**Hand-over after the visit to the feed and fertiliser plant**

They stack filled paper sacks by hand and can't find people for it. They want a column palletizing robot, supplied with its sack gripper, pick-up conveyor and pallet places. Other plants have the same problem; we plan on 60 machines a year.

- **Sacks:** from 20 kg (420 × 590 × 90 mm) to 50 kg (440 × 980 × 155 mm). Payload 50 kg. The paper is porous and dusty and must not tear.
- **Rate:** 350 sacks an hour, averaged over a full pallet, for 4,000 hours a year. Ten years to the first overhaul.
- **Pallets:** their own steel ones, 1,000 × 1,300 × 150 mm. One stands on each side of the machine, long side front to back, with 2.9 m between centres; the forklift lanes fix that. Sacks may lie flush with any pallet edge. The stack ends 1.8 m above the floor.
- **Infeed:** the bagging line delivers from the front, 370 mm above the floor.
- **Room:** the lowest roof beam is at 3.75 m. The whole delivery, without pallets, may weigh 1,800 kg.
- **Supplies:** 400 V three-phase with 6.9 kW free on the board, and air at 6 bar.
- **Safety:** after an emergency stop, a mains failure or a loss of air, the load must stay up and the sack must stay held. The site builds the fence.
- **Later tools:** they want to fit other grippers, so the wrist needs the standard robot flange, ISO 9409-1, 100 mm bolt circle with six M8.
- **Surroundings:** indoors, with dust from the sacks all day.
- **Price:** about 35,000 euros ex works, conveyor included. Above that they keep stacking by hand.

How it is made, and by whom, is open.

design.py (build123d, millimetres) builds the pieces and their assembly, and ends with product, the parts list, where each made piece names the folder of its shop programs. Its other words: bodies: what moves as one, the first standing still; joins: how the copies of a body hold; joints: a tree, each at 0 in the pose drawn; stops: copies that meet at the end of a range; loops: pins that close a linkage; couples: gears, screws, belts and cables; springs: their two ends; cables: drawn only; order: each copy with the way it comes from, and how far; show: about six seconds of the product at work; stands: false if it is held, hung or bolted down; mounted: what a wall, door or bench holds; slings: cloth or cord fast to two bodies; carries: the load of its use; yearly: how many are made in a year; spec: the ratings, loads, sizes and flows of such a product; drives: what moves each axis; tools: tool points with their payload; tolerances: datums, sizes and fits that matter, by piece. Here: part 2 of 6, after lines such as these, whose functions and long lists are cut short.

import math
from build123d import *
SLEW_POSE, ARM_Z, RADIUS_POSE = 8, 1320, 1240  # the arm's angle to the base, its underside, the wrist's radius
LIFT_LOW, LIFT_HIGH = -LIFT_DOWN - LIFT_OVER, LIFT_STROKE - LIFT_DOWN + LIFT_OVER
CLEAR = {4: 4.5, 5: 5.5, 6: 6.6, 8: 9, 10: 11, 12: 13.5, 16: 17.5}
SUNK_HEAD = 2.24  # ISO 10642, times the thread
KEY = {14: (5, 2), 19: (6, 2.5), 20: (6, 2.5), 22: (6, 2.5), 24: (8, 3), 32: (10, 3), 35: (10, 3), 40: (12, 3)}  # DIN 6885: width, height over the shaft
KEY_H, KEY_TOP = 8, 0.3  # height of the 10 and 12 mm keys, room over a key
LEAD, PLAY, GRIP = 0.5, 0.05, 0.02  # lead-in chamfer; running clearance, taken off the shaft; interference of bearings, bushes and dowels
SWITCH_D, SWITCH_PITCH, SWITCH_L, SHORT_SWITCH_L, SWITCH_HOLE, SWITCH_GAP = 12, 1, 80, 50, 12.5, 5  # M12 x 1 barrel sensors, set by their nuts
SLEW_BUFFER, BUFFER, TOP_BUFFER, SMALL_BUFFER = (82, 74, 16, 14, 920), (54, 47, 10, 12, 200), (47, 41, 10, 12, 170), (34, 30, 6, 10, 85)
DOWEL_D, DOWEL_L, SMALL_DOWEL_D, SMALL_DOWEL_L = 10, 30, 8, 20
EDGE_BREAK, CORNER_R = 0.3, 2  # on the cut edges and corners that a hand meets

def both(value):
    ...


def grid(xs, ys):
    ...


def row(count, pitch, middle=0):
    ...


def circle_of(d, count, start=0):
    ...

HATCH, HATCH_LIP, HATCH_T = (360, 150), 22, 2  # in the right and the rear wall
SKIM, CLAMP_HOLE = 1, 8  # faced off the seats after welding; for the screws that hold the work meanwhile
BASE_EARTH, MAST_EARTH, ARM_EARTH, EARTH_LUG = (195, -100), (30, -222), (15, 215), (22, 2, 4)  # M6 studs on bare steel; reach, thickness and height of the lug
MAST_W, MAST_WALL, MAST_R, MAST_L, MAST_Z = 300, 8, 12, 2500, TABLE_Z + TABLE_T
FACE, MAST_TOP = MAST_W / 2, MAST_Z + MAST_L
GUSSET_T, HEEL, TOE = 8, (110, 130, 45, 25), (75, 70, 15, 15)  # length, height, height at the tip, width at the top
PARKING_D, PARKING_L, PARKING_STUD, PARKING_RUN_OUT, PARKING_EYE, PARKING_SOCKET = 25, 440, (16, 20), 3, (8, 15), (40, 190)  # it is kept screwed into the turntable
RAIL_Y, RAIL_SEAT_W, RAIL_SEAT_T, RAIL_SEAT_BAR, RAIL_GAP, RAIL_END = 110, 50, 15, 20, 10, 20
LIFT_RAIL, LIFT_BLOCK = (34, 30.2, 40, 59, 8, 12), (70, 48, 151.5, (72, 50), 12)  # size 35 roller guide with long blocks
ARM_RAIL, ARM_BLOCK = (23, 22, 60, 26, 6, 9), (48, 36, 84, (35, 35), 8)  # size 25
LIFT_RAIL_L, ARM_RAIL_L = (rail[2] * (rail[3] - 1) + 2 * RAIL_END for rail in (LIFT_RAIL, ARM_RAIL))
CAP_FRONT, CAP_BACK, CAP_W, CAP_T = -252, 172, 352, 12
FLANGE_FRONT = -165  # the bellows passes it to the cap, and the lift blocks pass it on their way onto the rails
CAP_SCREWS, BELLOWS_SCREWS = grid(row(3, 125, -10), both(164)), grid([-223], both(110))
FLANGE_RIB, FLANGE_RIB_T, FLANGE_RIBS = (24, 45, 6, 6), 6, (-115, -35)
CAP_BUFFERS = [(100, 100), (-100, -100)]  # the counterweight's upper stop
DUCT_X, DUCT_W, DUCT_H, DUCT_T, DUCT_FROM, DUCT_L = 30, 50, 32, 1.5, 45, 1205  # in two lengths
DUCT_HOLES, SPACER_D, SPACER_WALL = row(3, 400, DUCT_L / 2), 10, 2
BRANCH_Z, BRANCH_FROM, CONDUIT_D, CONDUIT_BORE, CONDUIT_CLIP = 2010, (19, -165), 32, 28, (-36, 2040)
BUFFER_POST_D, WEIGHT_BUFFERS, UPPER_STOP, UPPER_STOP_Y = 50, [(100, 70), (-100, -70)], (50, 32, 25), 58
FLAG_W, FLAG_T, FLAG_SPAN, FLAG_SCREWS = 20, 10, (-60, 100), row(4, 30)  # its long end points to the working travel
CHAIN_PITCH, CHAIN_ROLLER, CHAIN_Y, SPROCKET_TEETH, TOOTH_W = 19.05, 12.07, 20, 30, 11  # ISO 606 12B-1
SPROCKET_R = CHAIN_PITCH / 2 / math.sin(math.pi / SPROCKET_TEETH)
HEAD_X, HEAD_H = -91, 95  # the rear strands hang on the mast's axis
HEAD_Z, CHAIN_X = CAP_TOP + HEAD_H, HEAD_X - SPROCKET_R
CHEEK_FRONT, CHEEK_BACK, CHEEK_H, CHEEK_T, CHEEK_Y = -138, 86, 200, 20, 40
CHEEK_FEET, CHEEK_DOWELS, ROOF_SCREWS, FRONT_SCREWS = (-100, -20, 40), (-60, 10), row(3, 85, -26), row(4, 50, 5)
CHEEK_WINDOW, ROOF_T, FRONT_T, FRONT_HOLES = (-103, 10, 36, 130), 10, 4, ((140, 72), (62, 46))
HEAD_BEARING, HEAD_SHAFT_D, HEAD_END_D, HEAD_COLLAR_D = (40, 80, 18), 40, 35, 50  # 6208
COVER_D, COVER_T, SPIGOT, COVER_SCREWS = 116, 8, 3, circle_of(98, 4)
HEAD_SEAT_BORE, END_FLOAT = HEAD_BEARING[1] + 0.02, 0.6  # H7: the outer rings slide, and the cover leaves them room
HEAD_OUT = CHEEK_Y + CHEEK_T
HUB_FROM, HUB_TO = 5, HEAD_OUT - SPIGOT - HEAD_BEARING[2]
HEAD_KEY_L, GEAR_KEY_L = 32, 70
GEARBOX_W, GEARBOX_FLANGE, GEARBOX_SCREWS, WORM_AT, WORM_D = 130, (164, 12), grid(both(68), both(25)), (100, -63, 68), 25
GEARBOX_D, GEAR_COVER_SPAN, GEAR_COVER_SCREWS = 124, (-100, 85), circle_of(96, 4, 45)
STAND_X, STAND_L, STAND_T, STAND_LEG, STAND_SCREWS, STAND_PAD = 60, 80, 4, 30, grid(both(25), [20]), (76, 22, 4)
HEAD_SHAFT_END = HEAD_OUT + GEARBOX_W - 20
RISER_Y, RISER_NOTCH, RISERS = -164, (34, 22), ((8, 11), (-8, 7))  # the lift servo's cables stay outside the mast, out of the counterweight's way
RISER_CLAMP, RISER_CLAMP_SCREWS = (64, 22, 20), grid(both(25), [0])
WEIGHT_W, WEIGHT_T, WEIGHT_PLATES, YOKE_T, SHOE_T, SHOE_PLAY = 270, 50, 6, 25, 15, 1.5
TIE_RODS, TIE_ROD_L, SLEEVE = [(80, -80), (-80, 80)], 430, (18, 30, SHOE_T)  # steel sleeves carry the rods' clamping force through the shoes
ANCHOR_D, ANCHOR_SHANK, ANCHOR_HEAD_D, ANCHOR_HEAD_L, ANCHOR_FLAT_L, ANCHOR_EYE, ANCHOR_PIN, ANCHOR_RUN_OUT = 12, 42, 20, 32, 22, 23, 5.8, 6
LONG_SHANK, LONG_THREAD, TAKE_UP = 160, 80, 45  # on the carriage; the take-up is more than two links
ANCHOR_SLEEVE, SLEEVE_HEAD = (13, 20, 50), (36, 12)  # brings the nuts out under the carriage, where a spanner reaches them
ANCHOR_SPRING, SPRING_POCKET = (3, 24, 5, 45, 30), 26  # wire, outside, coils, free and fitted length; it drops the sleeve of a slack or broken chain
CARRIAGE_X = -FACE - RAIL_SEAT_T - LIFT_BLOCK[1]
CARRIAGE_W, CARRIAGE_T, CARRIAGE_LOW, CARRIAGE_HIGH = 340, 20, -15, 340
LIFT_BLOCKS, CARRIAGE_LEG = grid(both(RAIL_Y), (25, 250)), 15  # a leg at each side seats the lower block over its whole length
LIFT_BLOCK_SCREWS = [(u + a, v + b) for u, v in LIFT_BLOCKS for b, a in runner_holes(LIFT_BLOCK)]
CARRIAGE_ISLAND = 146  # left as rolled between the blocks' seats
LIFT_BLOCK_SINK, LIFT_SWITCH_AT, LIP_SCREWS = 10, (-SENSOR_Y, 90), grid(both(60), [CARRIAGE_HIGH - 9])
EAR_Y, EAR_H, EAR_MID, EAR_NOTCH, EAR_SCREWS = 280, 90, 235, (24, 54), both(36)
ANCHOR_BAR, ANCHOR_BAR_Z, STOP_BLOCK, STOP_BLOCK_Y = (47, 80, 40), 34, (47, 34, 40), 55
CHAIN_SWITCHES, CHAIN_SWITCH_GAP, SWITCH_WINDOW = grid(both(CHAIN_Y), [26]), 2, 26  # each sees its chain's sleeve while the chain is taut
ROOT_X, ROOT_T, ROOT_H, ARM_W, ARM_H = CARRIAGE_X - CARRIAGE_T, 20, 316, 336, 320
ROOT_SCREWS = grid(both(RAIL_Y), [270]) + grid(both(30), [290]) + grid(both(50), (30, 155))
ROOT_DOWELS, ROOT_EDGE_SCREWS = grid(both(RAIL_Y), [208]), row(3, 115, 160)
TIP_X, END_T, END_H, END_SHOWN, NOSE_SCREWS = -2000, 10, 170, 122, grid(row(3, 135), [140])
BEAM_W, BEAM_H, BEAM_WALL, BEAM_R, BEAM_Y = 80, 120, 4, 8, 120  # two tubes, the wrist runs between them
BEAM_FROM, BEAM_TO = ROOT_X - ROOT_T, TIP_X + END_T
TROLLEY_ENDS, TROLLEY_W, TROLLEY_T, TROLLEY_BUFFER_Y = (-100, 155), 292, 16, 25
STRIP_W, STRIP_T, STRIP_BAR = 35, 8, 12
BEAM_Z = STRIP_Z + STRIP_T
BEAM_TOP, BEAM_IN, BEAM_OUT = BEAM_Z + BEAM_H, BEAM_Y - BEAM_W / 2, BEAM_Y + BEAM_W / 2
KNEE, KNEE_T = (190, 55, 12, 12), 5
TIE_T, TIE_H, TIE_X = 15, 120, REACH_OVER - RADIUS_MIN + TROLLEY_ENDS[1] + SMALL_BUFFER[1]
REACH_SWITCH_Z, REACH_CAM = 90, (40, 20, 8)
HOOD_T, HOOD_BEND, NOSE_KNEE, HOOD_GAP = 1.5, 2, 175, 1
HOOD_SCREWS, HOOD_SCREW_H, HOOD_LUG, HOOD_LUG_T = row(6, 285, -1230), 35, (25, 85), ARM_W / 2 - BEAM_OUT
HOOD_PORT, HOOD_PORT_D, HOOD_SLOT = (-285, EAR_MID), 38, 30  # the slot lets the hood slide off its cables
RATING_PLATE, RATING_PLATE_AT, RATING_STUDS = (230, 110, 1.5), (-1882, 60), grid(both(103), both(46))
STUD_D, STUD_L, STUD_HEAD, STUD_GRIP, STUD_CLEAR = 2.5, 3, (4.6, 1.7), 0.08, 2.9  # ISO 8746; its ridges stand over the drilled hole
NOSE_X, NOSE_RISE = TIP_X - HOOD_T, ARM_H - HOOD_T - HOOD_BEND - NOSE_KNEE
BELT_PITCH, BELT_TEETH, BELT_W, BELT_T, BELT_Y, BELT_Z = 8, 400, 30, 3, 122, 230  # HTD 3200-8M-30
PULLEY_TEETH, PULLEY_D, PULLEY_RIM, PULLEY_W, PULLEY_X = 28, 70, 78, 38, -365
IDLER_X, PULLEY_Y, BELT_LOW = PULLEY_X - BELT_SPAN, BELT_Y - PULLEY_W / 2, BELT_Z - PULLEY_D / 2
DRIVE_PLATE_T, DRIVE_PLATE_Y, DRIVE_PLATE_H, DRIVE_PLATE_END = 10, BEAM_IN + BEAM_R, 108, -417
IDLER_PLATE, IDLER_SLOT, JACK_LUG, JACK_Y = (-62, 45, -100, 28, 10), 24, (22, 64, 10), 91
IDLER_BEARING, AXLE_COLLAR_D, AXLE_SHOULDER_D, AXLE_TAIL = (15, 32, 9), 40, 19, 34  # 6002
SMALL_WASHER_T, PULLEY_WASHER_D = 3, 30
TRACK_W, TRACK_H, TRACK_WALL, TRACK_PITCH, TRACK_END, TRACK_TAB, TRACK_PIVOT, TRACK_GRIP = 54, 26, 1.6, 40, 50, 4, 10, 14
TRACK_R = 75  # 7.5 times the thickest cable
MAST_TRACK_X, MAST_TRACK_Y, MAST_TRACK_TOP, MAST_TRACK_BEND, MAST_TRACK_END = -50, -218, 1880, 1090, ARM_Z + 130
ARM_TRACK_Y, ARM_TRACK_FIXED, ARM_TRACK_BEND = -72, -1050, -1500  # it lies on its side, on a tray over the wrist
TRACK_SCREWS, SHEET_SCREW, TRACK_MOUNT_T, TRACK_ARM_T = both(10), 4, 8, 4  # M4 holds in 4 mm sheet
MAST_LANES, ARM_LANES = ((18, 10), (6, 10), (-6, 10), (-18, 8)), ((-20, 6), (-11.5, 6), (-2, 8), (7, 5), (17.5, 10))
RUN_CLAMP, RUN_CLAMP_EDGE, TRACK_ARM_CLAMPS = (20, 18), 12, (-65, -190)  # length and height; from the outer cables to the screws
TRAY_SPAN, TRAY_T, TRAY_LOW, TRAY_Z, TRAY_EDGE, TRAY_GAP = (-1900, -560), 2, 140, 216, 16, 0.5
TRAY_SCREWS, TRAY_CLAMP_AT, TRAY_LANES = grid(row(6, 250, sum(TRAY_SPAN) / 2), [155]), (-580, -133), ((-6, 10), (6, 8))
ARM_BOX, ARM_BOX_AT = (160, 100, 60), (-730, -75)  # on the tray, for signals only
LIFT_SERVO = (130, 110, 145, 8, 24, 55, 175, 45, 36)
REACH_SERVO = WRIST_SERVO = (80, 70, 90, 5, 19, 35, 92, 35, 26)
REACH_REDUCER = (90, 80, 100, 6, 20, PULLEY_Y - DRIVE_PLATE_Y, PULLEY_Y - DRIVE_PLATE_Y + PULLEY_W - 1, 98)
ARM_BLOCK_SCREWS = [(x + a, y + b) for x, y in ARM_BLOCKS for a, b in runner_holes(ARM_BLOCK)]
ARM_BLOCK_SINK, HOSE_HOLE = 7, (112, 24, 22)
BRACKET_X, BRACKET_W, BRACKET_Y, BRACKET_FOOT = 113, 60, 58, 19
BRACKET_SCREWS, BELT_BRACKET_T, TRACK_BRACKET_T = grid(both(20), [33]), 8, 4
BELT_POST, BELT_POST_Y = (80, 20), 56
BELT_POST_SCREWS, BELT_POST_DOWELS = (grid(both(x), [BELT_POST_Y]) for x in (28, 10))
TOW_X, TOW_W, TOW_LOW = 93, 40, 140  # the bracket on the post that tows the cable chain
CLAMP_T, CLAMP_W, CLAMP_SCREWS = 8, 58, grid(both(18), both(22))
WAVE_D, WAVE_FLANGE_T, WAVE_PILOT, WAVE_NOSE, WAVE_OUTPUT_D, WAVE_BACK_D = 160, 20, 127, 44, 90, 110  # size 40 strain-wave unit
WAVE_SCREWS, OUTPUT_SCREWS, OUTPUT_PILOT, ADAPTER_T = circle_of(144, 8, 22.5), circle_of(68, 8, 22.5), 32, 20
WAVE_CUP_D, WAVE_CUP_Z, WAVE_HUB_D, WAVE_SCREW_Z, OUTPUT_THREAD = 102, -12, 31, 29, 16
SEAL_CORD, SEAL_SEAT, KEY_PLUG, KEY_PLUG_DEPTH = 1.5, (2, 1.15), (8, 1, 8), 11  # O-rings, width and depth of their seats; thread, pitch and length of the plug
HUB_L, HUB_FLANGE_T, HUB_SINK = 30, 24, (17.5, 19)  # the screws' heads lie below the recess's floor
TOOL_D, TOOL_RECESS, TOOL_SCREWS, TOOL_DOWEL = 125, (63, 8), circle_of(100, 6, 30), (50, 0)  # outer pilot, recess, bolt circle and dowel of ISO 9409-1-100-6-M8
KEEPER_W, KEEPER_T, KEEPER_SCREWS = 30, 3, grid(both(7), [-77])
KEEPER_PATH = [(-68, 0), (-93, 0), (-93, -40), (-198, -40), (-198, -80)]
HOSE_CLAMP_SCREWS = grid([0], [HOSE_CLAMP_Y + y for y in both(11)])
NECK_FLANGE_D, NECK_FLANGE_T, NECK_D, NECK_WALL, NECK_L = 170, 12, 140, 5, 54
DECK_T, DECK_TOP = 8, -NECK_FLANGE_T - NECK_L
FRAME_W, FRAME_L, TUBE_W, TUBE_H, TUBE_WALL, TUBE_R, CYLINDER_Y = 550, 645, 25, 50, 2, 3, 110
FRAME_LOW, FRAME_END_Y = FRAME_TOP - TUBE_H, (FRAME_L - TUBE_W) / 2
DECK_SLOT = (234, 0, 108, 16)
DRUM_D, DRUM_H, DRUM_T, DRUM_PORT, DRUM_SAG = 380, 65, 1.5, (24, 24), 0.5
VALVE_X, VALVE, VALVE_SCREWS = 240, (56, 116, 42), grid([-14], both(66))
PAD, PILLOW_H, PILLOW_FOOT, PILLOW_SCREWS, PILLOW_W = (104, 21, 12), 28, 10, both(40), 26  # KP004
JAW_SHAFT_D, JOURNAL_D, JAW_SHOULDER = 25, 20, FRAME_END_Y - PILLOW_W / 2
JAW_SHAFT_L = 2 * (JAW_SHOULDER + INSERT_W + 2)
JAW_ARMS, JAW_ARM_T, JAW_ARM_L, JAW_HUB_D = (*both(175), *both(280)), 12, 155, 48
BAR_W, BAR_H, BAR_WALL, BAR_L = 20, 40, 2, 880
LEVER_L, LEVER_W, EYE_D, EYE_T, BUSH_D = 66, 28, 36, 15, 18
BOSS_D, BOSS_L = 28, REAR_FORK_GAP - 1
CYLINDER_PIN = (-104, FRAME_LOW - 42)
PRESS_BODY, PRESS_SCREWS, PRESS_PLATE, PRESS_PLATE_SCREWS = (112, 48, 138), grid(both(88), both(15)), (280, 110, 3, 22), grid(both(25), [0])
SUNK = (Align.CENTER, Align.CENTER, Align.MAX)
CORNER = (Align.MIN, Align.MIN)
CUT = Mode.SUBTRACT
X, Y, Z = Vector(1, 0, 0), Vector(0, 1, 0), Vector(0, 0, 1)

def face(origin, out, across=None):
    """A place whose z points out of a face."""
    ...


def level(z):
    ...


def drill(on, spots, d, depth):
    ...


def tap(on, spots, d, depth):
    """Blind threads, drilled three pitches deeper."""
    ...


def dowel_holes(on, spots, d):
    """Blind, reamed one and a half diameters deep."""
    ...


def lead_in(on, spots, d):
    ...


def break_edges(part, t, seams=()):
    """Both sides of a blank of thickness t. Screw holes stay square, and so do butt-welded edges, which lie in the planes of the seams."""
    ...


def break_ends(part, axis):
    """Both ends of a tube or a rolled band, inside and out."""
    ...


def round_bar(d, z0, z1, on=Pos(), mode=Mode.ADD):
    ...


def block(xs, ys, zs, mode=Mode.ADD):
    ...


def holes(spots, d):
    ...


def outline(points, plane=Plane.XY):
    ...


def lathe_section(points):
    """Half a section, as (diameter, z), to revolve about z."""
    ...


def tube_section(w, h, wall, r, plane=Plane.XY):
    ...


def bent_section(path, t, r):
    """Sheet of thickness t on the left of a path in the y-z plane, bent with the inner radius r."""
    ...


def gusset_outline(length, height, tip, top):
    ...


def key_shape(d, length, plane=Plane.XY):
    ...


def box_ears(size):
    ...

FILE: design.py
def make_heel_gusset():
    with BuildPart() as part:
        extrude(gusset_outline(*HEEL), GUSSET_T)
        fillet(part.edges().filter_by(Axis.Z).group_by(Axis.X)[-1].sort_by(Axis.Y)[-1], 50)
    return part.part


def make_toe_gusset():
    with BuildPart() as part:
        extrude(gusset_outline(*TOE), GUSSET_T)
    return part.part


def make_flange_rib():
    with BuildPart() as part:
        extrude(gusset_outline(*FLANGE_RIB), FLANGE_RIB_T)
    return part.part


PARKING_SECTION = [(0, -PARKING_STUD[1]), (PARKING_STUD[0] - 3, -PARKING_STUD[1]), (PARKING_STUD[0], 1.5 - PARKING_STUD[1]), (PARKING_STUD[0], 0), (PARKING_D - 4, 0), (PARKING_D, 2),
                   (PARKING_D, PARKING_L), (0, PARKING_L)]
PARKING_EYE_AT = face((PARKING_D / 2, 0, PARKING_L - PARKING_EYE[1]), X)


def make_parking_rod():
    """Its eye takes a tommy bar."""
    with BuildPart() as part:
        revolve(lathe_section(PARKING_SECTION), Axis.Z)
        drill(PARKING_EYE_AT, [(0, 0)], PARKING_EYE[0], PARKING_D)
    return part.part


def rail_holes(rail):
    return grid(row(rail[3], rail[2]), [0])


def make_rail_seat(rail=LIFT_RAIL, length=LIFT_RAIL_L, width=RAIL_SEAT_W, thick=RAIL_SEAT_T, bar=RAIL_SEAT_BAR):
    """Milled out of the bar after welding; the shoulder that stays lines the rail up."""
    with BuildPart() as part:
        with BuildSketch():
            Rectangle(length, width)
        extrude(amount=bar)
        block(both(length / 2), (-width / 2, rail[0] / 2), (thick, bar), CUT)
        drill(level(thick), rail_holes(rail), rail[4], thick)
    return part.part


def cap_outline(front=CAP_FRONT):
    with BuildSketch() as sketch:
        with Locations(((front + CAP_BACK) / 2, 0)):
            RectangleRounded(CAP_BACK - front, CAP_W, 10)
        with Locations((DUCT_X, -CAP_W / 2)):
            RectangleRounded(RISER_NOTCH[0], 2 * RISER_NOTCH[1], 5, mode=CUT)
    return sketch.sketch


def make_mast_flange():
    with BuildPart() as part:
        with BuildSketch():
            add(cap_outline(FLANGE_FRONT))
            RectangleRounded(MAST_W - 2 * MAST_WALL, MAST_W - 2 * MAST_WALL, MAST_R - MAST_WALL, mode=CUT)
        extrude(amount=CAP_T)
        break_edges(part, CAP_T)
        drill(level(CAP_T), CAP_SCREWS, 8, CAP_T)
    return part.part


BUFFER_POST_L = ARM_Z + CARRIAGE_LOW + LIFT_LOW - BUFFER[1] - MAST_Z


def make_buffer_post():
    with BuildPart() as part:
        round_bar(BUFFER_POST_D, 0, BUFFER_POST_L)
        tap(level(BUFFER_POST_L), [(0, 0)], BUFFER[2], 16)
    return part.part


def make_upper_stop():
    length, width, thick = UPPER_STOP
    with BuildPart() as part:
        with BuildSketch():
            Rectangle(length, width, align=(Align.MAX, Align.CENTER))
        extrude(amount=thick)
        drill(level(thick), [(CHAIN_X + FACE, 0)], TOP_BUFFER[2], thick)
    return part.part


def make_home_flag():
    with BuildPart() as part:
        block(both(FLAG_W / 2), FLAG_SPAN, (0, FLAG_T))
        drill(level(FLAG_T), grid([0], FLAG_SCREWS), CLEAR[6], FLAG_T)
        with Locations(*[(0, y, FLAG_T) for y in FLAG_SCREWS]):
            Cone(3, 3 * SUNK_HEAD, 3 * SUNK_HEAD - 3, align=SUNK, mode=CUT)
    return part.part


TRACK_MOUNT_L = -MAST_TRACK_Y + TRACK_W / 2 - FACE


def make_track_mount():
    with BuildPart() as part:
        with BuildSketch():
            Rectangle(TRACK_MOUNT_L, TRACK_END, align=(Align.MIN, Align.CENTER))
        extrude(amount=TRACK_MOUNT_T)
        drill(level(TRACK_MOUNT_T), [(TRACK_MOUNT_L - TRACK_W / 2 + u, 0) for u in TRACK_SCREWS], SHEET_SCREW, TRACK_MOUNT_T)
    return part.part


DUCT_PATH = [(DUCT_W / 2, 0), (DUCT_W / 2, DUCT_H), (-DUCT_W / 2, DUCT_H), (-DUCT_W / 2, 0)]


def duct_length():
    """Runs along x, from the mast's foot; its spacers part the arm's cables from the head's."""
    extrude(bent_section(DUCT_PATH, DUCT_T, DUCT_T), DUCT_L, dir=X)
    drill(level(DUCT_H), grid(DUCT_HOLES, [0]), CLEAR[5], DUCT_T)


def make_lower_duct():
    with BuildPart() as part:
        duct_length()
        break_edges(part, DUCT_T)
    return part.part


def make_upper_duct():
    branch = BRANCH_Z - MAST_Z - DUCT_FROM - DUCT_L
    with BuildPart() as part:
        duct_length()
        block((branch - 50, branch + 20), (DUCT_W / 2 - 7, DUCT_W / 2), (0, DUCT_H), CUT)  # lets the arm's cables out
        break_edges(part, DUCT_T)
    return part.part


def make_duct_spacer():
    with BuildPart() as part:
        with BuildSketch():
            Circle(SPACER_D / 2)
            Circle(SPACER_D / 2 - SPACER_WALL, mode=CUT)
        extrude(amount=DUCT_H - DUCT_T)
    return part.part


# ================================================================ lift head
CHEEK_MID = CHEEK_Y + CHEEK_T / 2
CAP_FEET, CAP_DOWELS = (grid([HEAD_X + x for x in xs], both(CHEEK_MID)) for xs in (CHEEK_FEET, CHEEK_DOWELS))
STAND_Y, STAND_H = HEAD_OUT + WORM_AT[2], HEAD_H - WORM_AT[1] - (LIFT_SERVO[0] - 2) / 2 - STAND_PAD[2]
STAND_PATH = [(-STAND_LEG, STAND_H - STAND_T), (0, STAND_H - STAND_T), (0, 0), (STAND_LEG, 0)]
CAP_STAND_SCREWS = [(STAND_X + x, STAND_Y + y) for x, y in STAND_SCREWS]
CAP_CLAMP_SCREWS = [(DUCT_X + x, RISER_Y + y) for x, y in RISER_CLAMP_SCREWS]


def make_mast_cap():
    with BuildPart() as part:
        with BuildSketch():
            add(cap_outline())
            with Locations((HEAD_X, 0)):
                RectangleRounded(2 * SPROCKET_R + 32, 2 * CHEEK_Y - 8, 6, mode=CUT)
        extrude(amount=CAP_T)
        break_edges(part, CAP_T)
        drill(level(CAP_T), CAP_SCREWS, CLEAR[8], CAP_T)
        drill(level(CAP_T), BELLOWS_SCREWS, CLEAR[5], CAP_T)
        drill(level(CAP_T), CAP_FEET, CLEAR[10], CAP_T)
        drill(level(CAP_T), CAP_DOWELS, SMALL_DOWEL_D - GRIP, CAP_T)  # reamed from below with the cheeks
        lead_in(under(0), CAP_DOWELS, SMALL_DOWEL_D - GRIP)
        drill(level(CAP_T), CAP_STAND_SCREWS + CAP_CLAMP_SCREWS, 6, CAP_T)
        drill(level(CAP_T), CAP_BUFFERS, BUFFER[2], CAP_T)
    return part.part


def make_head_cheek():
    """Around the head shaft's axis; one takes the gearbox, the other the bearing cover."""
    seat, middle = HEAD_SEAT_BORE, CHEEK_T / 2
    with BuildPart() as part:
        with BuildSketch():
            with Locations((CHEEK_FRONT, -HEAD_H)):
                Rectangle(CHEEK_BACK - CHEEK_FRONT, CHEEK_H, align=CORNER)
            with Locations(CHEEK_WINDOW[:2]):
                RectangleRounded(*CHEEK_WINDOW[2:], 10, mode=CUT)
        extrude(amount=CHEEK_T)
        break_edges(part, CHEEK_T)
        drill(level(CHEEK_T), [(0, 0)], seat, CHEEK_T)
        lead_in(level(CHEEK_T), [(0, 0)], seat)
        lead_in(face((0, 0, 0), -Z), [(0, 0)], seat)
        drill(level(CHEEK_T), GEARBOX_SCREWS, 8, CHEEK_T)
        drill(level(CHEEK_T), COVER_SCREWS, 6, CHEEK_T)
        tap(face((0, -HEAD_H, middle), -Y), grid(CHEEK_FEET, [0]), 10, 21)
        dowel_holes(face((0, -HEAD_H, middle), -Y), grid(CHEEK_DOWELS, [0]), SMALL_DOWEL_D - GRIP)  # reamed with the cap
        tap(face((0, CHEEK_H - HEAD_H, middle), Y), grid(ROOF_SCREWS, [0]), 6, 12)
        tap(face((CHEEK_FRONT, 0, middle), -X), grid(FRONT_SCREWS, [0]), 5, 10)
    return part.part


def make_head_roof():
    with BuildPart() as part:
        with BuildSketch():
            with Locations(((CHEEK_FRONT - FRONT_T + CHEEK_BACK) / 2, 0)):
                RectangleRounded(CHEEK_BACK - CHEEK_FRONT + FRONT_T, 2 * HEAD_OUT, 3)
        extrude(amount=ROOF_T)
        drill(level(ROOF_T), grid(ROOF_SCREWS, both(CHEEK_MID)), CLEAR[6], ROOF_T)
    return part.part


def make_head_front():
    with BuildPart() as part:
        with BuildSketch():
            Rectangle(2 * HEAD_OUT, CHEEK_H - 1, align=(Align.CENTER, Align.MIN))
            for height, d in FRONT_HOLES:
                holes([(0, height)], d)
            holes(grid(both(CHEEK_MID), [HEAD_H + v for v in FRONT_SCREWS]), CLEAR[5])
        extrude(amount=FRONT_T)
    return part.part


def make_motor_stand():
    """Its rubber pad steadies the lift servo."""
    with BuildPart() as part:
        extrude(bent_section(STAND_PATH, STAND_T, STAND_T), STAND_L / 2, both=True)
        drill(level(STAND_T), STAND_SCREWS, CLEAR[6], STAND_T)
    return part.part


def make_gearbox_cover():
    """Shuts the hollow shaft in; y points down from its axis."""
    top, foot = GEAR_COVER_SPAN
    middle = top + GEARBOX_D / 2
    with BuildPart() as part:
        with BuildSketch():
            with Locations((0, middle)):
                Circle(GEARBOX_D / 2)
                Rectangle(GEARBOX_D, foot - middle, align=(Align.CENTER, Align.MIN))
            holes(GEAR_COVER_SCREWS, CLEAR[6])
        extrude(amount=HATCH_T)
    return part.part


HEAD_SEAT_D, HEAD_STUB_D = HEAD_SHAFT_D + 0.01, HEAD_END_D - 0.02  # k5 in the bearings, g6 in the gearbox
HEAD_SEAT_END = HEAD_OUT - SPIGOT
HEAD_KEYS = [(HEAD_SHAFT_D, side * (HUB_FROM + HUB_TO) / 2, HEAD_KEY_L) for side in both(1)] + [(HEAD_END_D, HEAD_OUT + GEARBOX_W / 2, GEAR_KEY_L)]
HEAD_SHAFT_SECTION = [(0, -HEAD_SEAT_END), (HEAD_SEAT_D - 2, -HEAD_SEAT_END), (HEAD_SEAT_D, 1 - HEAD_SEAT_END), (HEAD_SEAT_D, -HUB_FROM),
                      (HEAD_COLLAR_D, -HUB_FROM), (HEAD_COLLAR_D, HUB_FROM), (HEAD_SEAT_D, HUB_FROM), (HEAD_SEAT_D, HEAD_SEAT_END - 1),
                      (HEAD_SEAT_D - 2, HEAD_SEAT_END), (HEAD_STUB_D, HEAD_SEAT_END), (HEAD_STUB_D, HEAD_SHAFT_END - 1),
                      (HEAD_STUB_D - 2, HEAD_SHAFT_END), (0, HEAD_SHAFT_END)]


def key_floor(d, z):
    return face((d / 2 + KEY[d][1] - KEY_H, 0, z), X, Z)


def make_head_shaft():
    with BuildPart() as part:
        revolve(lathe_section(HEAD_SHAFT_SECTION), Axis.Z)
        for d, z, length in HEAD_KEYS:
            extrude(key_shape(d, length, Plane(key_floor(d, z))), KEY_H, mode=CUT)
    return part.part


COVER_SPIGOT_D, COVER_RECESS_D, COVER_SPIGOT = HEAD_BEARING[1] - PLAY, HEAD_BEARING[1] - 11, SPIGOT - END_FLOAT

COVER_SECTION = [(0, COVER_T), (COVER_D - 2, COVER_T), (COVER_D, COVER_T - 1), (COVER_D, 0), (COVER_SPIGOT_D, 0), (COVER_SPIGOT_D, LEAD - COVER_SPIGOT),
                 (COVER_SPIGOT_D - 2 * LEAD, -COVER_SPIGOT), (COVER_RECESS_D, -COVER_SPIGOT), (COVER_RECESS_D, 0), (0, 0)]


def make_bearing_cover():
    with BuildPart() as part:
        revolve(lathe_section(COVER_SECTION), Axis.Z)
        drill(level(COVER_T), COVER_SCREWS, CLEAR[6], COVER_T)
    return part.part


# ================================================================ counterweight and chain anchors
def make_weight_plate():
    with BuildPart() as part:
        with BuildSketch():
            RectangleRounded(WEIGHT_W, WEIGHT_W, 15)
        extrude(amount=WEIGHT_T)
        drill(level(WEIGHT_T), TIE_RODS, CLEAR[16], WEIGHT_T)
    return part.part


def make_weight_yoke():
    with BuildPart() as part:
        with BuildSketch():
            RectangleRounded(WEIGHT_W, WEIGHT_W, 15)
        extrude(amount=YOKE_T)
        drill(level(YOKE_T), TIE_RODS, CLEAR[16], YOKE_T)
        drill(level(YOKE_T), grid([0], both(CHAIN_Y)), ANCHOR_D, YOKE_T)
    return part.part


def make_weight_shoe():
    width = MAST_W - 2 * (MAST_WALL + SHOE_PLAY)
    with BuildPart() as part:
        with BuildSketch():
            RectangleRounded(width, width, 15)
            with PolarLocations(width / 2, 4):
                RectangleRounded(20, 140, 8, mode=CUT)  # only the corners rub; clears the tube's seam and the screws' tips
            holes(TIE_RODS, SLEEVE[1] + 0.2)
        extrude(amount=SHOE_T)
    return part.part


def make_shoe_sleeve():
    bore, outside, length = SLEEVE
    with BuildPart() as part:
        with BuildSketch():
            Circle(outside / 2)
            Circle(bore / 2, mode=CUT)
        extrude(amount=length)
    return part.part


def anchor_section(shank):
    return [(0, -shank), (ANCHOR_D - 2.4, -shank), (ANCHOR_D, 1.2 - shank), (ANCHOR_D, 0), (ANCHOR_HEAD_D, 0),
            (ANCHOR_HEAD_D, ANCHOR_HEAD_L - 2), (ANCHOR_HEAD_D - 4, ANCHOR_HEAD_L), (0, ANCHOR_HEAD_L)]


def make_chain_anchor(shank=ANCHOR_SHANK):
    """Its tongue takes the chain's connecting link."""
    with BuildPart() as part:
        revolve(lathe_section(anchor_section(shank)), Axis.Z)
        for side in both(1):
            block(both(ANCHOR_HEAD_D), (side * TOOTH_W / 2, side * ANCHOR_HEAD_D), (ANCHOR_HEAD_L - ANCHOR_FLAT_L, ANCHOR_HEAD_L), CUT)
        drill(face((0, TOOTH_W / 2, ANCHOR_EYE), Y), [(0, 0)], ANCHOR_PIN, TOOTH_W)
    return part.part


def make_carriage_anchor():
    return make_chain_anchor(LONG_SHANK)


SLEEVE_SECTION = [(ANCHOR_SLEEVE[0], -ANCHOR_SLEEVE[2]), (ANCHOR_SLEEVE[1], -ANCHOR_SLEEVE[2]), (ANCHOR_SLEEVE[1], -SLEEVE_HEAD[1]), (SLEEVE_HEAD[0], -SLEEVE_HEAD[1]),
                  (SLEEVE_HEAD[0], 0), (ANCHOR_SLEEVE[0], 0)]


def make_anchor_sleeve():
    """The chain's pull seats its head on the anchor bar."""
    with BuildPart() as part:
        revolve(lathe_section(SLEEVE_SECTION), Axis.Z)
    return part.part


def make_anchor_spring():
    wire, outside, _, _, fitted = ANCHOR_SPRING
    return make_ring(outside - 2 * wire, outside, fitted)


# ================================================================ carriage and arm
def make_carriage():
    """Seen from the arm, with the ear for the cable chain on the right; both sides are faced after welding."""
    top, thick = level(CARRIAGE_T), CARRIAGE_T + SKIM
    with BuildPart() as part:
        with BuildSketch():
            with Locations((0, CARRIAGE_LOW)):
                Rectangle(CARRIAGE_W, CARRIAGE_HIGH - CARRIAGE_LOW, align=(Align.CENTER, Align.MIN))
                Rectangle(CARRIAGE_W, CARRIAGE_LEG, align=(Align.CENTER, Align.MAX))
                Rectangle(CARRIAGE_ISLAND, CARRIAGE_LEG, align=(Align.CENTER, Align.MAX), mode=CUT)
            with Locations((0, EAR_MID)):
                Rectangle(EAR_Y, EAR_H, align=(Align.MIN, Align.CENTER))
            with Locations((EAR_Y, EAR_MID)):
                RectangleRounded(2 * EAR_NOTCH[0], EAR_NOTCH[1], 6, mode=CUT)  # the cables are laid in from the side
        extrude(amount=CARRIAGE_T)
        break_edges(part, CARRIAGE_T)
        block(both(CARRIAGE_ISLAND / 2), (CARRIAGE_LOW, CARRIAGE_HIGH), (-SKIM, EDGE_BREAK))
        drill(top, LIFT_BLOCK_SCREWS, CLEAR[8], thick)
        drill(top, LIFT_BLOCK_SCREWS, 15, LIFT_BLOCK_SINK)
        drill(top, ROOT_SCREWS, 12, thick)
        drill(top, [LIFT_SWITCH_AT], SWITCH_HOLE, thick)
        drill(top, ROOT_DOWELS, DOWEL_D - GRIP, thick)
        drill(top, CHAIN_SWITCHES, SWITCH_D, thick)
        tap(top, LIP_SCREWS, 5, 12)
        tap(face((EAR_Y, EAR_MID, CARRIAGE_T / 2), X), grid(EAR_SCREWS, [0]), 6, 14)
    return part.part


ANCHOR_BAR_HOLES = grid([CHAIN_X - CARRIAGE_X - SKIM], both(CHAIN_Y))


def make_anchor_bar():
    depth, width, thick = ANCHOR_BAR
    with BuildPart() as part:
        with BuildSketch():
            Rectangle(depth, width, align=(Align.MIN, Align.CENTER))
        extrude(amount=thick)
        drill(level(thick), ANCHOR_BAR_HOLES, CLEAR[ANCHOR_D], thick)
        drill(level(ANCHOR_SPRING[4]), ANCHOR_BAR_HOLES, SPRING_POCKET, ANCHOR_SPRING[4])
    return part.part


def make_stop_block():
    """Meets a top buffer."""
    depth, width, thick = STOP_BLOCK
    with BuildPart() as part:
        block((0, depth), both(width / 2), (-thick, 0))
    return part.part


def run_clamp_screws(lanes):
    return grid([0], both(max(y for y, _ in lanes) + RUN_CLAMP_EDGE))


TRACK_TAB_X, TRACK_ARM_DROP = MAST_TRACK_X + TRACK_R + TRACK_H / 2 + TRACK_TAB, ARM_Z + EAR_MID - MAST_TRACK_END
TRACK_ARM_PATH = [(TRACK_TAB_X, MAST_TRACK_Y + TRACK_W / 2), (TRACK_TAB_X, -EAR_Y), (ROOT_X, -EAR_Y)]
TRACK_ARM_SEAT = face((TRACK_END / 2 - TRACK_ARM_DROP, TRACK_TAB_X, MAST_TRACK_Y), -Y)
TRACK_ARM_CLAMP_SEATS = [face((0, x, -EAR_Y), Z, -Y) for x in TRACK_ARM_CLAMPS]


def make_track_arm():
    """Reaches back along the mast to the cable chain's moving end, and carries the cables past its fixed run; x is its height."""
    with BuildPart() as part:
        extrude(Pos(EAR_H / 2, 0, 0) * bent_section(TRACK_ARM_PATH, TRACK_ARM_T, TRACK_ARM_T), EAR_H / 2 + TRACK_ARM_DROP, dir=-X)
        extrude(outline([(-TRACK_ARM_DROP, MAST_TRACK_X + TRACK_R), (-EAR_H / 2, MAST_TRACK_X), (-EAR_H / 2, ROOT_X), (-TRACK_ARM_DROP, ROOT_X)]), EAR_Y + TRACK_ARM_T, dir=-Z, mode=CUT)
        drill(face((0, ROOT_X + CARRIAGE_T / 2, -EAR_Y), Z), grid(EAR_SCREWS, [0]), CLEAR[6], TRACK_ARM_T)
        drill(TRACK_ARM_SEAT, grid([0], TRACK_SCREWS), SHEET_SCREW, TRACK_ARM_T)
        for seat in TRACK_ARM_CLAMP_SEATS:
            drill(seat, run_clamp_screws(MAST_LANES), CLEAR[5], TRACK_ARM_T)
        break_edges(part, TRACK_ARM_T)
    return part.part


def make_root_plate():
    top = level(ROOT_T)
    with BuildPart() as part:
        with BuildSketch():
            RectangleRounded(ARM_W, ROOT_H, 4, align=(Align.CENTER, Align.MIN))
            holes([LIFT_SWITCH_AT], SWITCH_WINDOW)
            with Locations((0, CHAIN_SWITCHES[0][1])):
                SlotCenterToCenter(2 * CHAIN_Y, SWITCH_WINDOW, mode=CUT)
        extrude(amount=ROOT_T)
        break_edges(part, ROOT_T)
        drill(top, ROOT_SCREWS, CLEAR[12], ROOT_T)
        drill(top, ROOT_DOWELS, DOWEL_D, ROOT_T)
        drill(top, [ARM_EARTH], 6, ROOT_T)
        for side in both(1):
            tap(face((side * ARM_W / 2, 0, ROOT_T / 2), X * side), grid(ROOT_EDGE_SCREWS, [0]), 5, 11)
    return part.part


BEAM_SIDE = face((-BEAM_FROM, -BEAM_W / 2, -BEAM_Z - BEAM_H / 2), -Y)


def make_arm_beam():
    with BuildPart() as part:
        extrude(tube_section(BEAM_W, BEAM_H, BEAM_WALL, BEAM_R, Plane.YZ), BEAM_FROM - BEAM_TO, dir=-X)
        drill(BEAM_SIDE, TRAY_SCREWS, SHEET_SCREW, BEAM_WALL)
    return part.part


def make_rail_strip():
    return make_rail_seat(ARM_RAIL, ARM_RAIL_L, STRIP_W, STRIP_T, STRIP_BAR)


def make_end_plate():
    with BuildPart() as part:
        with BuildSketch():
            RectangleRounded(ARM_W, END_H, 2, align=(Align.CENTER, Align.MIN))
        extrude(amount=END_T)
        break_edges(part, END_T)
        drill(level(END_T), NOSE_SCREWS, 5, END_T)
    return part.part


def make_arm_knee():
    with BuildPart() as part:
        extrude(gusset_outline(*KNEE), KNEE_T)
    return part.part


def make_arm_tie():
    """Takes the trolley's inner buffers; a driver reaches the screws on the root plate through its holes."""
    with BuildPart() as part:
        with BuildSketch():
            Rectangle(2 * BEAM_IN, TIE_H, align=(Align.CENTER, Align.MIN))
            holes([spot for spot in ROOT_SCREWS if spot[1] < TIE_H], 20)
        extrude(amount=TIE_T)
    return part.part


def make_reach_cam():
    with BuildPart() as part:
        with BuildSketch():
            Rectangle(*REACH_CAM[:2])
        extrude(amount=REACH_CAM[2])
    return part.part


TRAY_PATH = [(-BEAM_OUT, TRAY_LOW), (-BEAM_OUT, TRAY_Z - TRAY_T), (TRAY_EDGE, TRAY_Z - TRAY_T)]


def make_track_tray():
    """x counts from the mast's axis; the arm's cable chain slides on it."""
    with BuildPart() as part:
        extrude(Pos(TRAY_SPAN[0], 0, 0) * bent_section(TRAY_PATH, TRAY_T, TRAY_T), TRAY_SPAN[1] - TRAY_SPAN[0], dir=X)
        drill(face((0, -BEAM_OUT - TRAY_T, 0), -Y), TRAY_SCREWS, CLEAR[SHEET_SCREW], TRAY_T)
        drill(Pos(*ARM_BOX_AT, TRAY_Z), box_ears(ARM_BOX), CLEAR[6], TRAY_T)
        drill(Pos(*TRAY_CLAMP_AT, TRAY_Z), run_clamp_screws(TRAY_LANES), CLEAR[5], TRAY_T)
    return part.part


TRAY_LUG_SCREWS = [(0, TRAY_GAP + TRACK_W / 2 + z) for z in TRACK_SCREWS]


def make_tray_lug():
    """Takes the cable chain's fixed end."""
    with BuildPart() as part:
        block(both(TRACK_END / 2), (0, TRACK_W), (0, TRACK_ARM_T))
        drill(level(TRACK_ARM_T), TRAY_LUG_SCREWS, SHEET_SCREW, TRACK_ARM_T)
    return part.part


def make_hood_lug():
    with BuildPart() as part:
        with BuildSketch():
            with Locations((0, -15)):
                RectangleRounded(*HOOD_LUG, 3, align=(Align.CENTER, Align.MIN))
        extrude(amount=HOOD_LUG_T)
        drill(level(HOOD_LUG_T), [(0, 0)], 5, HOOD_LUG_T)
    return part.part


def make_drive_plate():
    """Around the drive pulley's axis; it is also the arm's upper rib."""
    _, pilot, circle, screw, *_ = REACH_REDUCER
    root, end, low = BEAM_FROM - PULLEY_X, DRIVE_PLATE_END - PULLEY_X, BEAM_TOP - BELT_Z
    with BuildPart() as part:
        with BuildSketch():
            add(outline([(end, low), (root, low), (root, low + DRIVE_PLATE_H), (end + 10, low + DRIVE_PLATE_H), (end, low + DRIVE_PLATE_H - 10)]))
            Circle(pilot / 2, mode=CUT)
        extrude(amount=DRIVE_PLATE_T)
        lead_in(level(DRIVE_PLATE_T), [(0, 0)], pilot)
        drill(level(DRIVE_PLATE_T), circle_of(circle, 4, 45), CLEAR[screw], DRIVE_PLATE_T)
    return part.part


def make_idler_plate():
    x0, x1, y0, y1, thick = IDLER_PLATE
    with BuildPart() as part:
        with BuildSketch() as sketch:
            with Locations((x0, y0)):
                Rectangle(x1 - x0, y1 - y0, align=CORNER)
            chamfer(sketch.vertices().group_by(Axis.Y)[-1], 12)
            SlotCenterToCenter(IDLER_SLOT, 13, mode=CUT)
        extrude(amount=thick)
    return part.part


def make_jack_lug():
    width, height, thick = JACK_LUG
    with BuildPart() as part:
        with BuildSketch():
            Rectangle(width, height, align=(Align.CENTER, Align.MIN))
        extrude(amount=thick)
        drill(level(thick), [(0, BELT_Z - BEAM_TOP)], CLEAR[6], thick)
    return part.part


AXLE_COLLAR_L, AXLE_SEAT_D = PULLEY_Y - BEAM_IN, IDLER_BEARING[0] - 0.01
AXLE_L = AXLE_COLLAR_L + PULLEY_W - LEAD
AXLE_SECTION = [(0, -AXLE_TAIL), (9.6, -AXLE_TAIL), (12, 1.2 - AXLE_TAIL), (12, 0), (AXLE_COLLAR_D, 0), (AXLE_COLLAR_D, AXLE_COLLAR_L - 2),
                (AXLE_SHOULDER_D, AXLE_COLLAR_L - 2), (AXLE_SHOULDER_D, AXLE_COLLAR_L), (AXLE_SEAT_D, AXLE_COLLAR_L), (AXLE_SEAT_D, AXLE_L - LEAD),
                (AXLE_SEAT_D - 2 * LEAD, AXLE_L), (0, AXLE_L)]


def make_idler_axle():
    with BuildPart() as part:
        revolve(lathe_section(AXLE_SECTION), Axis.Z)
        tap(level(AXLE_L), [(0, 0)], 6, 16)
        drill(face((AXLE_COLLAR_D / 2, 0, JACK_Y - BEAM_IN), X), [(0, 0)], 6, AXLE_COLLAR_D)  # for the tensioning screw
    return part.part


SPACER_BORE, SPACER_L = IDLER_BEARING[0] + 0.2, PULLEY_W - 2 * IDLER_BEARING[2]


def make_idler_spacer():
    """Faced to the span of the pulley's shoulders, so that the axle's screw does not clamp through the balls."""
    return make_ring(SPACER_BORE, AXLE_SHOULDER_D, SPACER_L)


def make_axle_washer(d=AXLE_SHOULDER_D):
    with BuildPart() as part:
        with BuildSketch():
            Circle(d / 2)
            Circle(CLEAR[6] / 2, mode=CUT)
        extrude(amount=SMALL_WASHER_T)
    return part.part


def make_pulley_washer():
    return make_axle_washer(PULLEY_WASHER_D)


HOOD_Y = ARM_W / 2 + HOOD_T
HOOD_PATHS = [(0, ARM_H), (-HOOD_Y, ARM_H), (-HOOD_Y, 0)], [(HOOD_Y, 0), (HOOD_Y, ARM_H), (0, ARM_H)]  # two halves, welded along the top
NEAR_HOOD_SCREWS, FAR_HOOD_SCREWS = (grid(xs, [HOOD_SCREW_H]) + grid([ROOT_X - ROOT_T / 2], ROOT_EDGE_SCREWS) for xs in (HOOD_SCREWS[1:], HOOD_SCREWS))
RATING_SEAT = face((RATING_PLATE_AT[0], -HOOD_Y, RATING_PLATE_AT[1]), -Y)
BROW_X, BROW_RELIEF = NOSE_X + NOSE_RISE, 0.5  # the slope ends short of the bend


def hood_half(path, screws):
    """x counts from the mast's axis."""
    extrude(Pos(NOSE_X, 0, 0) * bent_section(path, HOOD_T, HOOD_BEND), ROOT_X - HOOD_GAP - NOSE_X, dir=X)
    extrude(outline([(NOSE_X, NOSE_KNEE), (BROW_X, NOSE_KNEE + NOSE_RISE - BROW_RELIEF), (BROW_X, ARM_H), (NOSE_X, ARM_H)], Plane.XZ), HOOD_Y, both=True, mode=CUT)
    drill(face((0, -HOOD_Y, 0), -Y), screws, CLEAR[5] + 0.5, 2 * HOOD_Y)


def make_far_hood():
    with BuildPart() as part:
        hood_half(HOOD_PATHS[1], FAR_HOOD_SCREWS)
        break_edges(part, HOOD_T, seams=[Plane.XZ])
    return part.part


def make_near_hood():
    with BuildPart() as part:
        hood_half(HOOD_PATHS[0], NEAR_HOOD_SCREWS)
        drill(face((0, -HOOD_Y, 0), -Y), [HOOD_PORT], HOOD_PORT_D, HOOD_T)
        block((HOOD_PORT[0], ROOT_X), (-HOOD_Y, 0), [HOOD_PORT[1] + v for v in both(HOOD_SLOT / 2)], CUT)
        drill(RATING_SEAT, RATING_STUDS, STUD_D, HOOD_T)
        break_edges(part, HOOD_T, seams=[Plane.XZ])
    return part.part


def make_rating_plate():
    with BuildPart() as part:
        with BuildSketch():
            RectangleRounded(*RATING_PLATE[:2], 3)
            holes(RATING_STUDS, STUD_CLEAR)
        extrude(amount=RATING_PLATE[2])
        break_edges(part, RATING_PLATE[2])
    return part.part


NOSE_PATH = [(NOSE_RISE, NOSE_KNEE + NOSE_RISE), (0, NOSE_KNEE), (0, END_SHOWN)]


def make_nose():
    with BuildPart() as part:
        extrude(bent_section(NOSE_PATH, HOOD_T, HOOD_BEND), ARM_W / 2, both=True)
        drill(face((0, 0, 0), -Y), NOSE_SCREWS, CLEAR[5] + 0.5, HOOD_T)
        break_edges(part, HOOD_T)
    return part.part


# ================================================================ trolley and wrist
TROLLEY_BUFFERS = [face((x, y, TROLLEY_T / 2), X * side) for x, side in zip(TROLLEY_ENDS, both(1)) for y in both(TROLLEY_BUFFER_Y)]
TROLLEY_SWITCH_SCREWS = [(BRACKET_X + x, -y) for x, y in BRACKET_SCREWS]
TROLLEY_POST_SCREWS, TROLLEY_POST_DOWELS = ([(BRACKET_X + x, y) for x, y in spots] for spots in (BELT_POST_SCREWS, BELT_POST_DOWELS))


def make_trolley():
    top, under = level(TROLLEY_T), face((0, 0, 0), -Z)
    with BuildPart() as part:
        with BuildSketch():
            with Locations((sum(TROLLEY_ENDS) / 2, 0)):
                RectangleRounded(TROLLEY_ENDS[1] - TROLLEY_ENDS[0], TROLLEY_W, 8)
            Circle(WAVE_PILOT / 2, mode=CUT)
            holes([HOSE_HOLE[:2]], HOSE_HOLE[2])
        extrude(amount=TROLLEY_T)
        lead_in(top, [(0, 0)], WAVE_PILOT)
        drill(top, ARM_BLOCK_SCREWS, CLEAR[6], TROLLEY_T)
        drill(under, ARM_BLOCK_SCREWS, 11, ARM_BLOCK_SINK)
        drill(top, KEEPER_SCREWS, 5, TROLLEY_T)
        drill(top, WAVE_SCREWS + TROLLEY_SWITCH_SCREWS, 8, TROLLEY_T)
        drill(top, TROLLEY_POST_SCREWS, CLEAR[10], TROLLEY_T)
        drill(top, TROLLEY_POST_DOWELS, SMALL_DOWEL_D - GRIP, TROLLEY_T)
        for seat in TROLLEY_BUFFERS:
            tap(seat, [(0, 0)], SMALL_BUFFER[2], 12)
    return part.part


BELT_POST_H = BELT_LOW - BELT_T - BELT_BRACKET_T - TROLLEY_T
BELT_BRACKET_SCREWS = [(x, BELT_Y + y) for x, y in CLAMP_SCREWS]


def make_belt_post():
    with BuildPart() as part:
        with BuildSketch():
            with Locations((0, BELT_POST_Y)):
                Rectangle(*BELT_POST)
        extrude(amount=BELT_POST_H)
        tap(face((0, 0, 0), -Z, -X), BELT_POST_SCREWS, 10, 22)
        dowel_holes(face((0, 0, 0), -Z, -X), BELT_POST_DOWELS, SMALL_DOWEL_D)
    return part.part


def make_belt_bracket():
    """Welded on the post, it reaches over the beam to the belt."""
    near = BELT_POST_Y - BELT_POST[1] / 2 + 4
    with BuildPart() as part:
        with BuildSketch():
            with Locations((0, near)):
                RectangleRounded(BRACKET_W, BELT_Y + CLAMP_W / 2 + 2 - near, 3, align=(Align.CENTER, Align.MIN))
        extrude(amount=BELT_BRACKET_T)
        drill(level(BELT_BRACKET_T), BELT_BRACKET_SCREWS, 5, BELT_BRACKET_T)
    return part.part


ARM_TRACK_Z, POST_FACE = TRAY_Z + TRAY_GAP + TRACK_W / 2, BELT_POST_Y - BELT_POST[1] / 2
TOW_Y, TOW_KNEE = ARM_TRACK_Y + TRACK_R + TRACK_H / 2 + TRACK_TAB + TRACK_BRACKET_T, TROLLEY_T + BELT_POST_H + TRACK_BRACKET_T
TRACK_BRACKET_PATH = [(POST_FACE, TOW_LOW), (POST_FACE, TOW_KNEE), (TOW_Y, TOW_KNEE + POST_FACE - TOW_Y), (TOW_Y, TRAY_Z + TRACK_W)]
TRACK_BRACKET_SEAT = face((0, TOW_Y, ARM_TRACK_Z), Y)


def make_track_bracket():
    """Welded on the belt post, it tows the cable chain."""
    with BuildPart() as part:
        extrude(bent_section(TRACK_BRACKET_PATH, TRACK_BRACKET_T, TRACK_BRACKET_T), TOW_W / 2, both=True)
        drill(TRACK_BRACKET_SEAT, grid([0], TRACK_SCREWS), SHEET_SCREW, TRACK_BRACKET_T)
    return part.part


SWITCH_BRACKET_PATH = [(BRACKET_FOOT, 0), (BRACKET_Y, 0), (BRACKET_Y, REACH_SWITCH_Z - TROLLEY_T + 1.5 * SWITCH_D)]
REACH_SWITCH_SEAT = face((0, BRACKET_Y, REACH_SWITCH_Z - TROLLEY_T), Y)


def make_switch_bracket():
    with BuildPart() as part:
        extrude(bent_section(SWITCH_BRACKET_PATH, TRACK_BRACKET_T, TRACK_BRACKET_T), BRACKET_W / 2, both=True)
        drill(level(TRACK_BRACKET_T), BRACKET_SCREWS, CLEAR[8], TRACK_BRACKET_T)
        drill(REACH_SWITCH_SEAT, [(0, 0)], SWITCH_HOLE, TRACK_BRACKET_T)
    return part.part


def seal_seat(bore, z, inward):
    """From a face into its bore: the O-ring lies round the pilot, and the mating flange squeezes it."""
    (width, depth), edge = SEAL_SEAT, 0.3
    return [(bore + 2 * width, z), (bore + 2 * width, z + inward * depth), (bore + 2 * edge, z + inward * depth), (bore, z + inward * (depth + edge))]


GEAR_SEAT, SERVO_SEAT = seal_seat(WAVE_BACK_D, 0, 1) + [(WAVE_BACK_D, SPIGOT + 1), (WRIST_SERVO[1], SPIGOT + 1)], seal_seat(WRIST_SERVO[1], ADAPTER_T, -1)
KEY_WAY = face((0, WAVE_D / 2, WAVE_SCREW_Z - WAVE_FLANGE_T), Y)


def make_motor_adapter():
    with BuildPart() as part:
        revolve(lathe_section([(WAVE_D, 0), (WAVE_D, ADAPTER_T), *SERVO_SEAT, *GEAR_SEAT[::-1]]), Axis.Z)
        drill(level(ADAPTER_T), WAVE_SCREWS, CLEAR[8], ADAPTER_T)
        tap(level(ADAPTER_T), circle_of(WRIST_SERVO[2], 4, 45), WRIST_SERVO[3], 11.5)
        drill(KEY_WAY, [(0, 0)], KEY_PLUG[0] - KEY_PLUG[1], WAVE_D / 2)  # a key reaches the wave generator's set screw, and a gun the grease
        drill(KEY_WAY, [(0, 0)], KEY_PLUG[0], KEY_PLUG_DEPTH)
    return part.part


HUB_D, HUB_PILOT_D = TOOL_D - PLAY, OUTPUT_PILOT - PLAY
HUB_SECTION = [(0, TOOL_RECESS[1]), TOOL_RECESS, (TOOL_RECESS[0], LEAD), (TOOL_RECESS[0] + 2 * LEAD, 0),
               (HUB_D - 2 * LEAD, 0), (HUB_D, LEAD), (HUB_D, HUB_FLANGE_T - 1), (HUB_D - 2, HUB_FLANGE_T), (WAVE_OUTPUT_D, HUB_FLANGE_T), (WAVE_OUTPUT_D, HUB_L),
               (HUB_PILOT_D, HUB_L), (HUB_PILOT_D, HUB_L + SPIGOT - LEAD), (HUB_PILOT_D - 2 * LEAD, HUB_L + SPIGOT), (0, HUB_L + SPIGOT)]


def make_wrist_hub():
    with BuildPart() as part:
        revolve(lathe_section(HUB_SECTION), Axis.Z)
        drill(level(HUB_L), OUTPUT_SCREWS, CLEAR[10], HUB_L)
        drill(face((0, 0, 0), -Z), OUTPUT_SCREWS, *HUB_SINK)
        drill(level(HUB_FLANGE_T), TOOL_SCREWS, 8, HUB_FLANGE_T)
        drill(level(HUB_FLANGE_T), [TOOL_DOWEL], SMALL_DOWEL_D - GRIP, HUB_FLANGE_T)
    return part.part


def make_hose_keeper():
    with BuildPart() as part:
        extrude(bent_section(KEEPER_PATH, KEEPER_T, KEEPER_T), KEEPER_W / 2, both=True)
        drill(level(0), KEEPER_SCREWS, CLEAR[5], KEEPER_T)
        drill(level(KEEPER_PATH[2][1]), HOSE_CLAMP_SCREWS, CLEAR[5], KEEPER_T)
    return part.part


# ================================================================ gripper frame, welded
NECK_SECTION = [(40, -NECK_FLANGE_T), (NECK_FLANGE_D, -NECK_FLANGE_T), (NECK_FLANGE_D, SPIGOT - 1), (NECK_FLANGE_D - 2, SPIGOT), (TOOL_D + 2 * LEAD, SPIGOT),
                (TOOL_D, SPIGOT - LEAD), (TOOL_D, 0), (40, 0)]


def make_neck_flange():
    with BuildPart() as part:
        revolve(lathe_section(NECK_SECTION), Axis.Z)
        drill(level(0), TOOL_SCREWS, CLEAR[8], NECK_FLANGE_T)
        drill(level(0), [TOOL_DOWEL], SMALL_DOWEL_D, NECK_FLANGE_T)
    return part.part


def make_neck():
    with BuildPart() as part:
        with BuildSketch():
            Circle(NECK_D / 2)
            Circle(NECK_D / 2 - NECK_WALL, mode=CUT)
        extrude(amount=NECK_L)
    return part.part

def make_deck():
    with BuildPart() as part:
        with BuildSketch():
            RectangleRounded(FRAME_W - 10, 2 * CYLINDER_Y + TUBE_W - 10, 10)
            Circle(DRUM_D / 2 + 3)  # the drum's floor
            with Locations(DECK_SLOT[:2]):
                SlotOverall(*DECK_SLOT[2:], rotation=90, mode=CUT)  # the hoses go down to the cylinders
            holes(TOOL_SCREWS, 15)  # inside the neck; the flange's screws go in through these
        extrude(amount=DECK_T)
        break_edges(part, DECK_T)
        drill(level(DECK_T), PRESS_SCREWS, 6, DECK_T)
        drill(level(DECK_T), [(VALVE_X + x, y) for x, y in VALVE_SCREWS], 5, DECK_T)
    return part.part


def make_hose_drum():
    """Holds the coil of hose and cable that lets the wrist turn."""
    with BuildPart() as part:
        with BuildSketch():
            Circle(DRUM_D / 2)
            Circle(DRUM_D / 2 - DRUM_T, mode=CUT)
        extrude(amount=DRUM_H)
        break_ends(part, Axis.Z)
        drill(face((DRUM_D / 2 + 1, 0, DRUM_PORT[0]), X), [(0, 0)], DRUM_PORT[1], DRUM_T + 3)
    return part.part


def make_frame_end(length=FRAME_W):
    """Mitred at both ends; the frame's inside lies toward +y."""
    half, side = length / 2, TUBE_W / 2
    mitre = [(half - EDGE_BREAK, -side), (half - EDGE_BREAK / 2, EDGE_BREAK / 2 - side), (half - TUBE_W, side)]  # the frame's corners are broken after welding
    with BuildPart() as part:
        extrude(tube_section(TUBE_W, TUBE_H, TUBE_WALL, TUBE_R, Plane.YZ), half, both=True)
        extrude(outline(mitre + [(-x, y) for x, y in mitre[::-1]]), TUBE_H, both=True, mode=Mode.INTERSECT)
    return part.part


def make_frame_side():
    return make_frame_end(FRAME_L)


def make_frame_cross():
    with BuildPart() as part:
        extrude(tube_section(TUBE_W, TUBE_H, TUBE_WALL, TUBE_R, Plane.YZ), FRAME_W / 2 - TUBE_W, both=True)
    return part.part


def make_bearing_pad():
    with BuildPart() as part:
        with BuildSketch():
            Rectangle(*PAD[:2])
        extrude(amount=PAD[2])
        drill(level(PAD[2]), grid(PILLOW_SCREWS, [0]), 8, PAD[2])
    return part.part


def make_cylinder_lug():
    """Ends in a saddle for the boss."""
    rise, r = FRAME_LOW - CYLINDER_PIN[1], EYE_D / 2
    with BuildPart() as part:
        with BuildSketch():
            add(outline([(-r, 4), (r, 4), (r, rise), (-r - 25, rise)]))
            Circle(BOSS_D / 2, mode=CUT)
        extrude(amount=EYE_T)
    return part.part


def make_lug_boss():
    """Fills the cylinder's rear clevis; a bush sits in each end."""
    with BuildPart() as part:
        with BuildSketch():
            Circle(BOSS_D / 2)
        extrude(amount=BOSS_L)
        drill(level(BOSS_L), [(0, 0)], BUSH_D, BOSS_L)
    return part.part


# ================================================================ jaws, welded
JAW_JOURNAL_D, JAW_BORE = JOURNAL_D - 0.02, JAW_SHAFT_D + 0.3
JAW_SHAFT_END = [(JAW_SHAFT_D, JAW_SHOULDER), (JAW_JOURNAL_D, JAW_SHOULDER), (JAW_JOURNAL_D, JAW_SHAFT_L / 2 - 1), (JAW_JOURNAL_D - 2, JAW_SHAFT_L / 2), (0, JAW_SHAFT_L / 2)]


def make_jaw_shaft():
    with BuildPart() as part:
        revolve(lathe_section(JAW_SHAFT_END + [(d, -z) for d, z in JAW_SHAFT_END[::-1]]), Axis.Z)
    return part.part


def make_jaw_arm():
    with BuildPart() as part:
        with BuildSketch():
            add(outline([(0, -JAW_ARM_L), (BAR_W, -JAW_ARM_L), (BAR_W, 0), (-12, 0)]))
            Circle(JAW_HUB_D / 2)
            Circle(JAW_BORE / 2, mode=CUT)
        extrude(amount=JAW_ARM_T)
    return part.part


def make_jaw_lever():
    with BuildPart() as part:
        with BuildSketch():
            with Locations((LEVER_L / 2, 0)):
                SlotCenterToCenter(LEVER_L, LEVER_W)
            Circle(JAW_HUB_D / 2)
            Circle(JAW_BORE / 2, mode=CUT)
        extrude(amount=EYE_T)
        drill(level(EYE_T), [(LEVER_L, 0)], BUSH_D, EYE_T)
    return part.part


def make_finger_bar():
    with BuildPart() as part:
        extrude(tube_section(BAR_W, BAR_H, BAR_WALL, TUBE_R, Plane.YZ), BAR_L / 2, both=True)
        break_ends(part, Axis.X)
    return part.part
